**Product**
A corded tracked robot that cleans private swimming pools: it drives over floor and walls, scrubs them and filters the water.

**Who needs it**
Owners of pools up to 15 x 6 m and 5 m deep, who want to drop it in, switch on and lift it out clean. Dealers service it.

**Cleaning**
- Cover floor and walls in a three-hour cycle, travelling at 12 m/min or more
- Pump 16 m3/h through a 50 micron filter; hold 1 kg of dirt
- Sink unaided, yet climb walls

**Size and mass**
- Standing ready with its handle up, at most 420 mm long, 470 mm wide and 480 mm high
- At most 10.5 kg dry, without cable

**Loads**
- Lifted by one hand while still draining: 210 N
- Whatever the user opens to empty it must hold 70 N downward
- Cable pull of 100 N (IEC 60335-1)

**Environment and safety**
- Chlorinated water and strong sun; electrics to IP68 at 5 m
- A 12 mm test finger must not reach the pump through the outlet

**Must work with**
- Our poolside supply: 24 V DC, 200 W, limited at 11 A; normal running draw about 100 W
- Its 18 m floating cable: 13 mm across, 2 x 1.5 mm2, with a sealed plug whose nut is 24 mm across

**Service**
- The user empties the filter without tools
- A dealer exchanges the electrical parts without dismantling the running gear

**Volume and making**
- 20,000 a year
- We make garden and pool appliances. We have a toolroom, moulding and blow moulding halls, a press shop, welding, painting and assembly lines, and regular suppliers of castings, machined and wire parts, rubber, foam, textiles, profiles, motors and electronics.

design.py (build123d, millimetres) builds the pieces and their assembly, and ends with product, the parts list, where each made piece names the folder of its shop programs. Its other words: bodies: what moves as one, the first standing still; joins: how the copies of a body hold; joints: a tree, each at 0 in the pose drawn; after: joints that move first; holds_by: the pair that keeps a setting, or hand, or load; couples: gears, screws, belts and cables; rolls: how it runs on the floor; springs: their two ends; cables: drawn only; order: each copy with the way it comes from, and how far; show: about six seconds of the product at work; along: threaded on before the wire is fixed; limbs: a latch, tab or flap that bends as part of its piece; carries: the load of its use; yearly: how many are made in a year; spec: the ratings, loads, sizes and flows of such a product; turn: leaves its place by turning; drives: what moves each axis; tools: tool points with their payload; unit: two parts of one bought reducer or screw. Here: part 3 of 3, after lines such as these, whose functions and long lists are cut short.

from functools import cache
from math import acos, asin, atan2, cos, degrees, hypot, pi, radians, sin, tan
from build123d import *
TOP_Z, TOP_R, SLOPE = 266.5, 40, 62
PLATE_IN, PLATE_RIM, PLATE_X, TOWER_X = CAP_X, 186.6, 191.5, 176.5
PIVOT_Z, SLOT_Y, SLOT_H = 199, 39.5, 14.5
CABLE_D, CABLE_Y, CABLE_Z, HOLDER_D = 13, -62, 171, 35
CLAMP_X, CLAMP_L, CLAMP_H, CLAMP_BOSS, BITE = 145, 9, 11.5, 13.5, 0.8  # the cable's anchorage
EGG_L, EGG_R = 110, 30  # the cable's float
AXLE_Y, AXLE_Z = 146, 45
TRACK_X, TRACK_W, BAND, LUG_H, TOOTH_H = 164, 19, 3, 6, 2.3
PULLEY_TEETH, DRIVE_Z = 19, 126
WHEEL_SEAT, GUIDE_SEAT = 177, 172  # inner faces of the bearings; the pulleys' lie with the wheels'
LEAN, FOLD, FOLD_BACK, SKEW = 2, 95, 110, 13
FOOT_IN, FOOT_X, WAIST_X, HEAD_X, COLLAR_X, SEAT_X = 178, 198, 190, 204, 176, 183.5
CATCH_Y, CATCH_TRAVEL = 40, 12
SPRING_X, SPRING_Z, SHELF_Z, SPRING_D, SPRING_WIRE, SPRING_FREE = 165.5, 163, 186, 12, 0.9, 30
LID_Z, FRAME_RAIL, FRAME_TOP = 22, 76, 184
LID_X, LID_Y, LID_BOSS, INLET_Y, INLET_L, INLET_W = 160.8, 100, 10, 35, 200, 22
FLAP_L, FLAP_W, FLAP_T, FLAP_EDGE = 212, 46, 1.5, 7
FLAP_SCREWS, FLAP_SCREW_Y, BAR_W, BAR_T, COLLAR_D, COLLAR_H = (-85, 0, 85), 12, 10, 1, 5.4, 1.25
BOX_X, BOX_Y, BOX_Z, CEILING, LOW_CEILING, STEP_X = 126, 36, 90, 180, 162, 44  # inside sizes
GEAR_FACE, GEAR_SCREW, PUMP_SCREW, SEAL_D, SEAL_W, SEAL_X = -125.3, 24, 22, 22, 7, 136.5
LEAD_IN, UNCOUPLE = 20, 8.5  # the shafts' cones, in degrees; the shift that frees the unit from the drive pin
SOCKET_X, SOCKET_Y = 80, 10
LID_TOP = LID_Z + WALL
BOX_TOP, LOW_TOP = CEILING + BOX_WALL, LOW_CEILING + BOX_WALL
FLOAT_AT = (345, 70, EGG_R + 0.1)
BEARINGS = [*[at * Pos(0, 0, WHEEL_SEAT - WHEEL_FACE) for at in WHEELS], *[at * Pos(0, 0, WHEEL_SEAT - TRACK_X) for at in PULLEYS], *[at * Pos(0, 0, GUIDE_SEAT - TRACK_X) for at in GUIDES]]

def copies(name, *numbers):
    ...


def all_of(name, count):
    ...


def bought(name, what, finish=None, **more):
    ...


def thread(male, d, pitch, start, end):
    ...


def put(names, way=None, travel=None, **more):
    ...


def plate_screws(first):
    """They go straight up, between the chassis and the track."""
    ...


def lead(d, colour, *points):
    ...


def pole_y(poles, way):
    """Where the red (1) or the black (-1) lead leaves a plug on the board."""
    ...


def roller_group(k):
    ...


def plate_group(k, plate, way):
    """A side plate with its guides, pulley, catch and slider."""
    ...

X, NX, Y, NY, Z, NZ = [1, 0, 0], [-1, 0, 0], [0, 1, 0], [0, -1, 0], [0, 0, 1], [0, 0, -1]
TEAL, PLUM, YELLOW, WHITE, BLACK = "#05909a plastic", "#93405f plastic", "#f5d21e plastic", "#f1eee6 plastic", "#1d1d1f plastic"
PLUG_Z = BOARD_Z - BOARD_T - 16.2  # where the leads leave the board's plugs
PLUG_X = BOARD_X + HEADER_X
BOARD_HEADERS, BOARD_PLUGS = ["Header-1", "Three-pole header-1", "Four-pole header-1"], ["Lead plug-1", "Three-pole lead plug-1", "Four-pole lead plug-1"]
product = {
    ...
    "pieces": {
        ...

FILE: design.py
        **bought("Socket nut", "nylon lock nut M16 x 1.5", BLACK, material="PA6", grams=1.3, threads=[thread(False, 16, 1.5, (0, 0, 0), (0, 0, 5))]),
        **bought("Plug", "IP68 keyed plug, 2 poles, moulded on 18 m of floating cable", BLACK, material="PA6", grams=9),
        **bought("Plug nut", "coupling nut M20 x 1.5 of the IP68 connector", WHITE, material="PA6", grams=5, threads=[thread(False, 20, 1.5, (0, 0, 6), (0, 0, 18))]),
    },
    "bodies": {
        "frame": ["Chassis-1"],
        "drive": ["Gearmotor shaft-1", "Adaptor-1", "Drive pin-1", "Pulley-2", "Bearing outer ring-6"],
        "drive rotor": ["Gearmotor rotor-1"],
        "idle pulley": ["Pulley-1", "Bearing outer ring-5"],
        **{f"guide {n}": [f"Guide wheel-{n}", f"Bearing outer ring-{n + 6}"] for n in (1, 2, 3, 4)},
        **{name: [f"Roller tube-{k}", f"Brush-{k}", *[c for piece in ("Wheel", "Wheel flange", "Bearing outer ring") for c in copies(piece, 2 * k - 1, 2 * k)]] for k, name in ((1, "front roller"), (2, "rear roller"))},
        "impeller": ["Pump rotor-1", "Impeller-1", "Impeller screw-1"],
        "right catch": ["Catch-1"],
        "left catch": ["Catch-2"],
        "sliders": [copy for piece in ("Slider", "Pivot bush", "Pivot screw", "Pivot nut") for copy in all_of(piece, 2)],  # only the handle ties the two together
        "handle": [*all_of("Arm", 2), *all_of("Float body", 2), *all_of("Float end", 2), "Grip-1"],
    },
    "joins": [
        *[[f"Bearing outer ring-{n + 1}", hub, word] for n, hub in enumerate([*all_of("Wheel", 4), *all_of("Pulley", 2), *all_of("Guide wheel", 4)]) for word in ("press", "snap")],
        *[[f"Wheel flange-{n}", f"Wheel-{n}", "weld"] for n in (1, 2, 3, 4)],
        *[join for k in (1, 2) for join in (
            [f"Brush-{k}", f"Roller tube-{k}", "press"], [f"Float end-{k}", f"Float body-{k}", "weld"], [f"Float body-{k}", f"Arm-{k}", "glue"],
            ["Grip-1", f"Float end-{k}", "glue"], ["Lid-1", f"Lid latch-{k}", "snap"], [f"Slider-{k}", f"Pivot nut-{k}", "overmould"],
            [f"Bag end-{k}", "Filter bag-1", "sew"], [f"Bag clip-{k}", "Lid-1", "snap"])],
        *[[f"Drain valve-{n}", "Chassis-1", "snap"] for n in (1, 2, 3, 4)],
        *[[f"End clip-{n}", "Lid-1", "snap"] for n in (1, 2, 3, 4)],
        *[join for header, plug in zip(BOARD_HEADERS, BOARD_PLUGS) for join in ([header, "Board-1", "solder"], [plug, header, "press"])],  # the plugs latch too
        ["Grille-1", "Shell-1", "snap"],
        ["Cable holder-1", "Cable side plate-1", "snap"],
        ["Drive seal-1", "Motor box-1", "press"],
        ["Pump seal-1", "Motor box-1", "press"],
        ["Desiccant-1", "Box cover-1", "glue"],
    ],
    "joints": [
        {"name": "drive", "type": "hinge", "on": "frame", "moves": "drive", "at": [-TRACK_X, 0, DRIVE_Z], "axis": X},
        {"name": "drive rotor", "type": "hinge", "on": "frame", "moves": "drive rotor", "at": [GEAR_FACE + 50, 0, DRIVE_Z], "axis": X},
        {"name": "front roller", "type": "hinge", "on": "frame", "moves": "front roller", "at": [0, -AXLE_Y, AXLE_Z], "axis": X},
        {"name": "rear roller", "type": "hinge", "on": "frame", "moves": "rear roller", "at": [0, AXLE_Y, AXLE_Z], "axis": X},
        {"name": "idle pulley", "type": "hinge", "on": "frame", "moves": "idle pulley", "at": [WHEEL_SEAT, 0, DRIVE_Z], "axis": X},
        *[{"name": f"guide {n + 1}", "type": "hinge", "on": "frame", "moves": f"guide {n + 1}", "at": list(at.position), "axis": X} for n, at in enumerate(BEARINGS[6:])],
        {"name": "impeller", "type": "hinge", "on": "frame", "moves": "impeller", "at": [0, 0, CEILING], "axis": Z},
        *[{"name": name, "type": "slide", "on": "frame", "moves": name, "at": [way * SPRING_X, 0, PIVOT_Z], "axis": NZ, "range": [0, CATCH_TRAVEL]} for name, way in (("right catch", 1), ("left catch", -1))],
        # Each slider runs in its own slot once its catch is down: both along the robot, or against each other to skew the handle.
        {"name": "sliders", "type": "turn-slide", "on": "frame", "moves": "sliders", "at": [0, 0, PIVOT_Z], "axis": Y, "about": Z,
         "range": {"slide": [-SLOT_Y, SLOT_Y], "turn": [-SKEW, SKEW]}, "after": {"right catch": CATCH_TRAVEL, "left catch": CATCH_TRAVEL}},
        # Under water the floats lift the handle. In air it stands only as balanced; folded forward it comes to lie on the cable, and backward on the rear brush.
        {"name": "handle", "type": "hinge", "on": "sliders", "moves": "handle", "at": [FOOT_IN, 0, PIVOT_Z], "axis": X, "range": [-FOLD_BACK - LEAN, FOLD - LEAN], "holds_by": "load"},
    ],
    "couples": [
        {"follows": "drive rotor", "drive": "drive", "ratio": 45, "between": ["Gearmotor rotor-1", "Gearmotor shaft-1"], "unit": True},
        {"follows": "front roller", "drive": "drive", "between": ["Wheel-2", "Pulley-2"], "belt": "Track-2"},
        {"follows": "rear roller", "drive": "drive", "between": ["Wheel-4", "Pulley-2"], "belt": "Track-2"},
        {"follows": "idle pulley", "drive": "front roller", "between": ["Pulley-1", "Wheel-1"], "belt": "Track-1"},
        *[{"follows": f"guide {n}", "drive": "front roller", "between": [f"Guide wheel-{n}", f"Wheel-{(n + 1) // 2}"], "belt": f"Track-{(n + 1) // 2}", "crossed": True} for n in (1, 2, 3, 4)],
    ],
    "rolls": {"along": NY, "wheels": [["front roller", "Brush-1"], ["rear roller", "Brush-2"]], "driven_by": "front roller"},
    "drives": [
        {"joint": "drive", "by": ["Gearmotor-1", "Gearmotor rotor-1"], "rated": 2.8, "peak": 6, "speed": 402},
        {"joint": "impeller", "by": ["Pump motor-1", "Pump rotor-1"], "rated": 0.18, "peak": 0.45, "speed": 16800},
    ],
    "tools": [{"on": "Lid-1", "at": [0, 0, LID_TOP], "payload_kg": 1}],  # the dirt in the bag
    "limbs": [
        *[{"name": f"flap {k}", "of": f"Inlet flap-{k}", "box": [[-FLAP_L, BAR_W / 2 + 2, -1], [FLAP_L, FLAP_W, 3]], "at": [0, way * (FLAP_SCREW_Y + BAR_W / 2 + 2), LID_TOP + FLAP_T], "axis": [way, 0, 0], "range": [0, 45]} for k, way in ((1, 1), (2, -1))],
    ],
    "springs": [{"copy": f"Catch spring-{k}", "from": ["frame", [way * SPRING_X, 0, SPRING_Z]], "to": [name, [way * SPRING_X, 0, SHELF_Z]]} for k, way, name in ((1, 1, "right catch"), (2, -1, "left catch"))],
    # Supply: 24 V DC (30 V at most), 8.3 A (200 W), limited at 11 A, from the poolside unit, which is left out; its switch stops both motors.
    #   It comes through the floating cable (2 x 1.5 mm2), the plug and the socket to the two-pole J1, and then through the time-lag 5 A fuse F1 (IEC 60127-4), which a fault's 11 A opens.
    #   Both motors run on 4.3 A, and take 6.0 A while the drive pushes at its limit; the pump is started first, alone.
    # Logic: 5 V, 10 mA, from the regulator U2, for the controller U1, the amplifier U4 and the tip-over switch SW1, all on the board.
    # Pump motor: 2.9 A, switched by Q1; U4 reads the shunt R1 at 0.4 V an ampere, and U1's comparator chops it at 7.3 A (0.45 N m)
    #   and stops it after 1 s of that; two 1 mm2 leads from the three-pole J2.
    # Gearmotor: 1.4 A, reversed and held to 3.1 A (6 N m) by the bridge U3; two 1 mm2 leads from the four-pole J3. There are no brakes or encoders.
    # Heat: the 30 W that motors and board lose leave through the box's walls, which lie in the pump's stream.
    "cables": [
        lead(CABLE_D, "#2466b5 plastic", ((SOCKET_X, SOCKET_Y, LOW_TOP + 31), Z), ((SOCKET_X, -27, 236), NY), ((92, CABLE_Y, 204), (0.35, 0, -0.94)), ((CLAMP_X - CLAMP_L / 2, CABLE_Y, CABLE_Z), X),
             ((PLATE_X, CABLE_Y, CABLE_Z), X), ((262, CABLE_Y, 165), (1, 0, -0.2)), ((FLOAT_AT[0], CABLE_Y, 85), (0, 0, -1)), (Vector(FLOAT_AT) - (0, EGG_L / 2, 0), Y)),
        # The same cable runs unbroken through its float, and on for 18 m to the poolside; drawn as a second, short length
        lead(CABLE_D, "#2466b5 plastic", (Vector(FLOAT_AT) + (0, EGG_L / 2, 0), Y), ((FLOAT_AT[0], 250, CABLE_D / 2), Y)),
        *[wire for way, colour in ((1, "red plastic"), (-1, "black plastic")) for wire in (
            lead(2, colour, ((SOCKET_X, SOCKET_Y - 3 * way, LOW_TOP - 13), NZ), ((SOCKET_X - 8, SOCKET_Y - 3 * way, 145), NX), *[((x, pole_y(2, way), z), heading) for x, z, heading in ((49, 145, NX), (40, 136, NZ), (40, 120, NZ), (48, 112, X), (PLUG_X, PLUG_Z, Z))]),
            lead(2, colour, ((PLUG_X, pole_y(4, way), PLUG_Z), NZ), ((47, -18 - 4 * way, 113 + 1.2 * way), (-1, -0.5, 0)), ((22, -31, 125 + 3 * way), (-1, -0.3, 0.4)), ((0, -33.8, 133 + 3 * way), (-1, 0, 0.3)), ((-20, -30, 137 + 3 * way), (-1, 0.45, 0)), ((GEAR_FACE + 88, -21, DRIVE_Z + 11 + 3 * way), (-1, 0.3, 0))))],
        lead(2, "red plastic", ((PLUG_X, pole_y(3, 1), PLUG_Z), NZ), ((PLUG_X, pole_y(3, 1), 115), NZ), ((47, -14, 104), (-0.6, -0.8, -0.1)), ((34.5, -21.1, 104), (-0.64, -0.77, 0))),
        lead(2, "black plastic", ((PLUG_X, pole_y(3, -1), PLUG_Z), NZ), ((PLUG_X, pole_y(3, -1), 108), NZ), ((40, 14, 96), (-1, 0.4, 0)), ((0, 24, 96), NX), ((-14, 25, 95), NX), ((-27, 25, 99), (-0.8, 0, 0.6))),
    ],
    "order": [
        {"group": "board", "steps": [put("Board-1"), put(BOARD_HEADERS, NZ, 15)]},
        {"group": "cover", "steps": [put("Box cover-1"), put("Desiccant-1", Z, 15)]},
        {"group": "motor unit", "steps": [
            put("Motor box-1"), put("Drive seal-1", NX, 15), put("Pump seal-1", Z, 15),
            put("Socket seal-1", Z, 10), put("Socket-1", Z, 25), put("Socket nut-1", NZ, 80),
            put(["Gearmotor-1", "Gearmotor rotor-1", "Gearmotor shaft-1"], path=[[28, 0, 0], [0, 0, -80]]),
            put(copies("Sealing washer", 1, 2, 3, 4), NX, 20), put(copies("Motor screw", 1, 2, 3, 4), NX, 30),
            put(["Pump motor-1", "Pump rotor-1"], NZ, 130),
            put(copies("Sealing washer", 5, 6), Z, 15), put(copies("Motor screw", 5, 6), Z, 25),
            put("@board", NZ, 60), put(all_of("Board screw", 4), NZ, 65), put(BOARD_PLUGS, NZ, 55),
            put("Cover seal-1", NZ, 10), put("@cover", NZ, 20), put(all_of("Cover screw", 16), NZ, 20),
            put("Duct-1", Z, 25), put(all_of("Duct screw", 4), Z, 60), put("Impeller-1", Z, 55), put("Impeller screw-1", Z, 45), put("Adaptor-1", NX, 15)]},
        {"group": "shell", "steps": [put("Shell-1"), put(all_of("Inner float", 2), NX, 130)]},
        *plate_group(1, "Cable side plate-1", 1), *plate_group(2, "Side plate-1", -1),
        *roller_group(1), *roller_group(2),
        *[{"group": f"float {k}", "steps": [put(f"Arm-{k}"), put(f"Float body-{k}", way, 20), put(f"Float end-{k}", way, 10)]} for k, way in ((1, NX), (2, X))],
        {"group": "handle", "steps": [put("Grip-1"), put("@float 1", X, 35), put("@float 2", NX, 35)]},
        {"group": "bag", "steps": [put("Filter bag-1"), put("Bag end-1", X, 35), put("Bag end-2", NX, 35)]},
        {"group": "filter", "steps": [
            put("Lid-1"), put(all_of("Inlet flap", 2), Z, 20), put(all_of("Flap bar", 2), Z, 20), put(all_of("Flap screw", 6), Z, 25), put(all_of("Bag support", 2), Z, 20),
            put("@bag", Z, 140), put("Bag clip-1", Y, 20), put("Bag clip-2", NY, 20), put(copies("End clip", 1, 2), X, 20), put(copies("End clip", 3, 4), NX, 20)]},
        put("Chassis-1"),
        put(copies("Drain valve", 1, 2), X, 12), put(copies("Drain valve", 3, 4), NX, 12),
        put("Lid latch-1", X, 15), put(copies("Latch screw", 1, 2), X, 20), put("Lid latch-2", NX, 15), put(copies("Latch screw", 3, 4), NX, 20),
        put("@shell", Z, 190), put(copies("Shell screw", 1, 2), Y, 60), put(copies("Shell screw", 3, 4), NY, 60), put("Grille-1", Z, 30),
        put("End cap-1", X, 45), put(copies("Cap screw", 1, 2, 3), X, 25), put("End cap-2", NX, 45), put(copies("Cap screw", 4, 5, 6), NX, 25),
        put("Track-2", in_place="threaded"), put("@plate 2", NX, 45), plate_screws(5),  # each track is hung on pulley and guides, and then stretched over the wheels
        put("@roller 1", X, 380), put("@roller 2", X, 380),
        put("Track-1", in_place="threaded"), put("@plate 1", X, 45), plate_screws(1),
        # Plug, nut, holder and float come on the cable. The plug is led in through the holder's hole, and down out of the open bottom to the motor unit.
        put("Cable holder-1", X, 40), put("Cable clamp-1", path=[[-25, 0, 0], [0, 0, -170]]), put("Cable clamp-2", path=[[-25, 0, 0], [0, 0, -160]]), put(all_of("Clamp screw", 2), NZ, 175),
        {"group": "plugged unit", "steps": [put("@motor unit"), put("Plug-1", Z, 20), put("Plug nut-1", Z, 30)]},
        put("Drive pin-1", path=[[32, 0, 0], [0, 0, -125]]), put("@plugged unit", path=[[UNCOUPLE, 0, 0], [0, 0, -230]]),  # it comes out the same way, for exchange
        put("Screen-1", NZ, 135), put(all_of("Post screw", 4), NZ, 95),
        put("@handle", Z, 100), put("Pivot bush-1", X, 25), put("Pivot screw-1", X, 35), put("Pivot bush-2", NX, 25), put("Pivot screw-2", NX, 35),
        put("@filter", NZ, 160),
        put("Cable float-1", Y, 120),
    ],
    "show": [
        {"move": {"right catch": CATCH_TRAVEL, "left catch": CATCH_TRAVEL}, "seconds": 0.3},
        {"move": {"sliders.turn": SKEW}, "seconds": 0.6},
        {"move": {"right catch": 0, "left catch": 0}, "seconds": 0.3},
        {"move": {"drive": 640, "impeller": 3600, "flap 1": 40, "flap 2": 40, "handle": -80}, "seconds": 1.6, "steady": True},
        {"move": {"drive": 0, "impeller": 7200, "handle": 75}, "seconds": 2, "steady": True},
        {"move": {"flap 1": 0, "flap 2": 0, "handle": 0}, "seconds": 0.6},
        {"move": {"right catch": CATCH_TRAVEL, "left catch": CATCH_TRAVEL}, "seconds": 0.2},
        {"move": {"sliders.turn": 0}, "seconds": 0.4},
        {"move": {"right catch": 0, "left catch": 0}, "seconds": 0.2},
    ],
    "carries": [{"on": ["Lid-1"], "newtons": 10}],
    "spec": {
        "grams": 9400,
        "volts": 24, "watts": 100, "ip": 68,
        "size": [None, 382, 435],
        "loads": [{"on": "Grip-1", "newtons": 210, "way": Z}, {"on": "Lid-1", "newtons": 70, "way": NZ},  # lifted out while it still drains
                  {"on": "Cable clamp-2", "newtons": 100, "way": X},  # the cord anchorage test of IEC 60335-1
                  {"joint": "drive", "newton_metres": 2.8}],
        "flows": [  # the flaps shut the bag's inlets; the body round the bag is not watertight
            {"of": "water", "in": [0, INLET_Y, LID_Z + 1], "out": [0, INLET_Y, AXLE_Z + 15], "open": {"flap 1": 45, "flap 2": 45}, "shut": {"flap 1": 0, "flap 2": 0}},
            {"of": "water", "in": [0, INLET_Y, LID_Z + 1], "out": [20, 5, TOP_Z], "open": {"flap 1": 45, "flap 2": 45}}],
    },
}
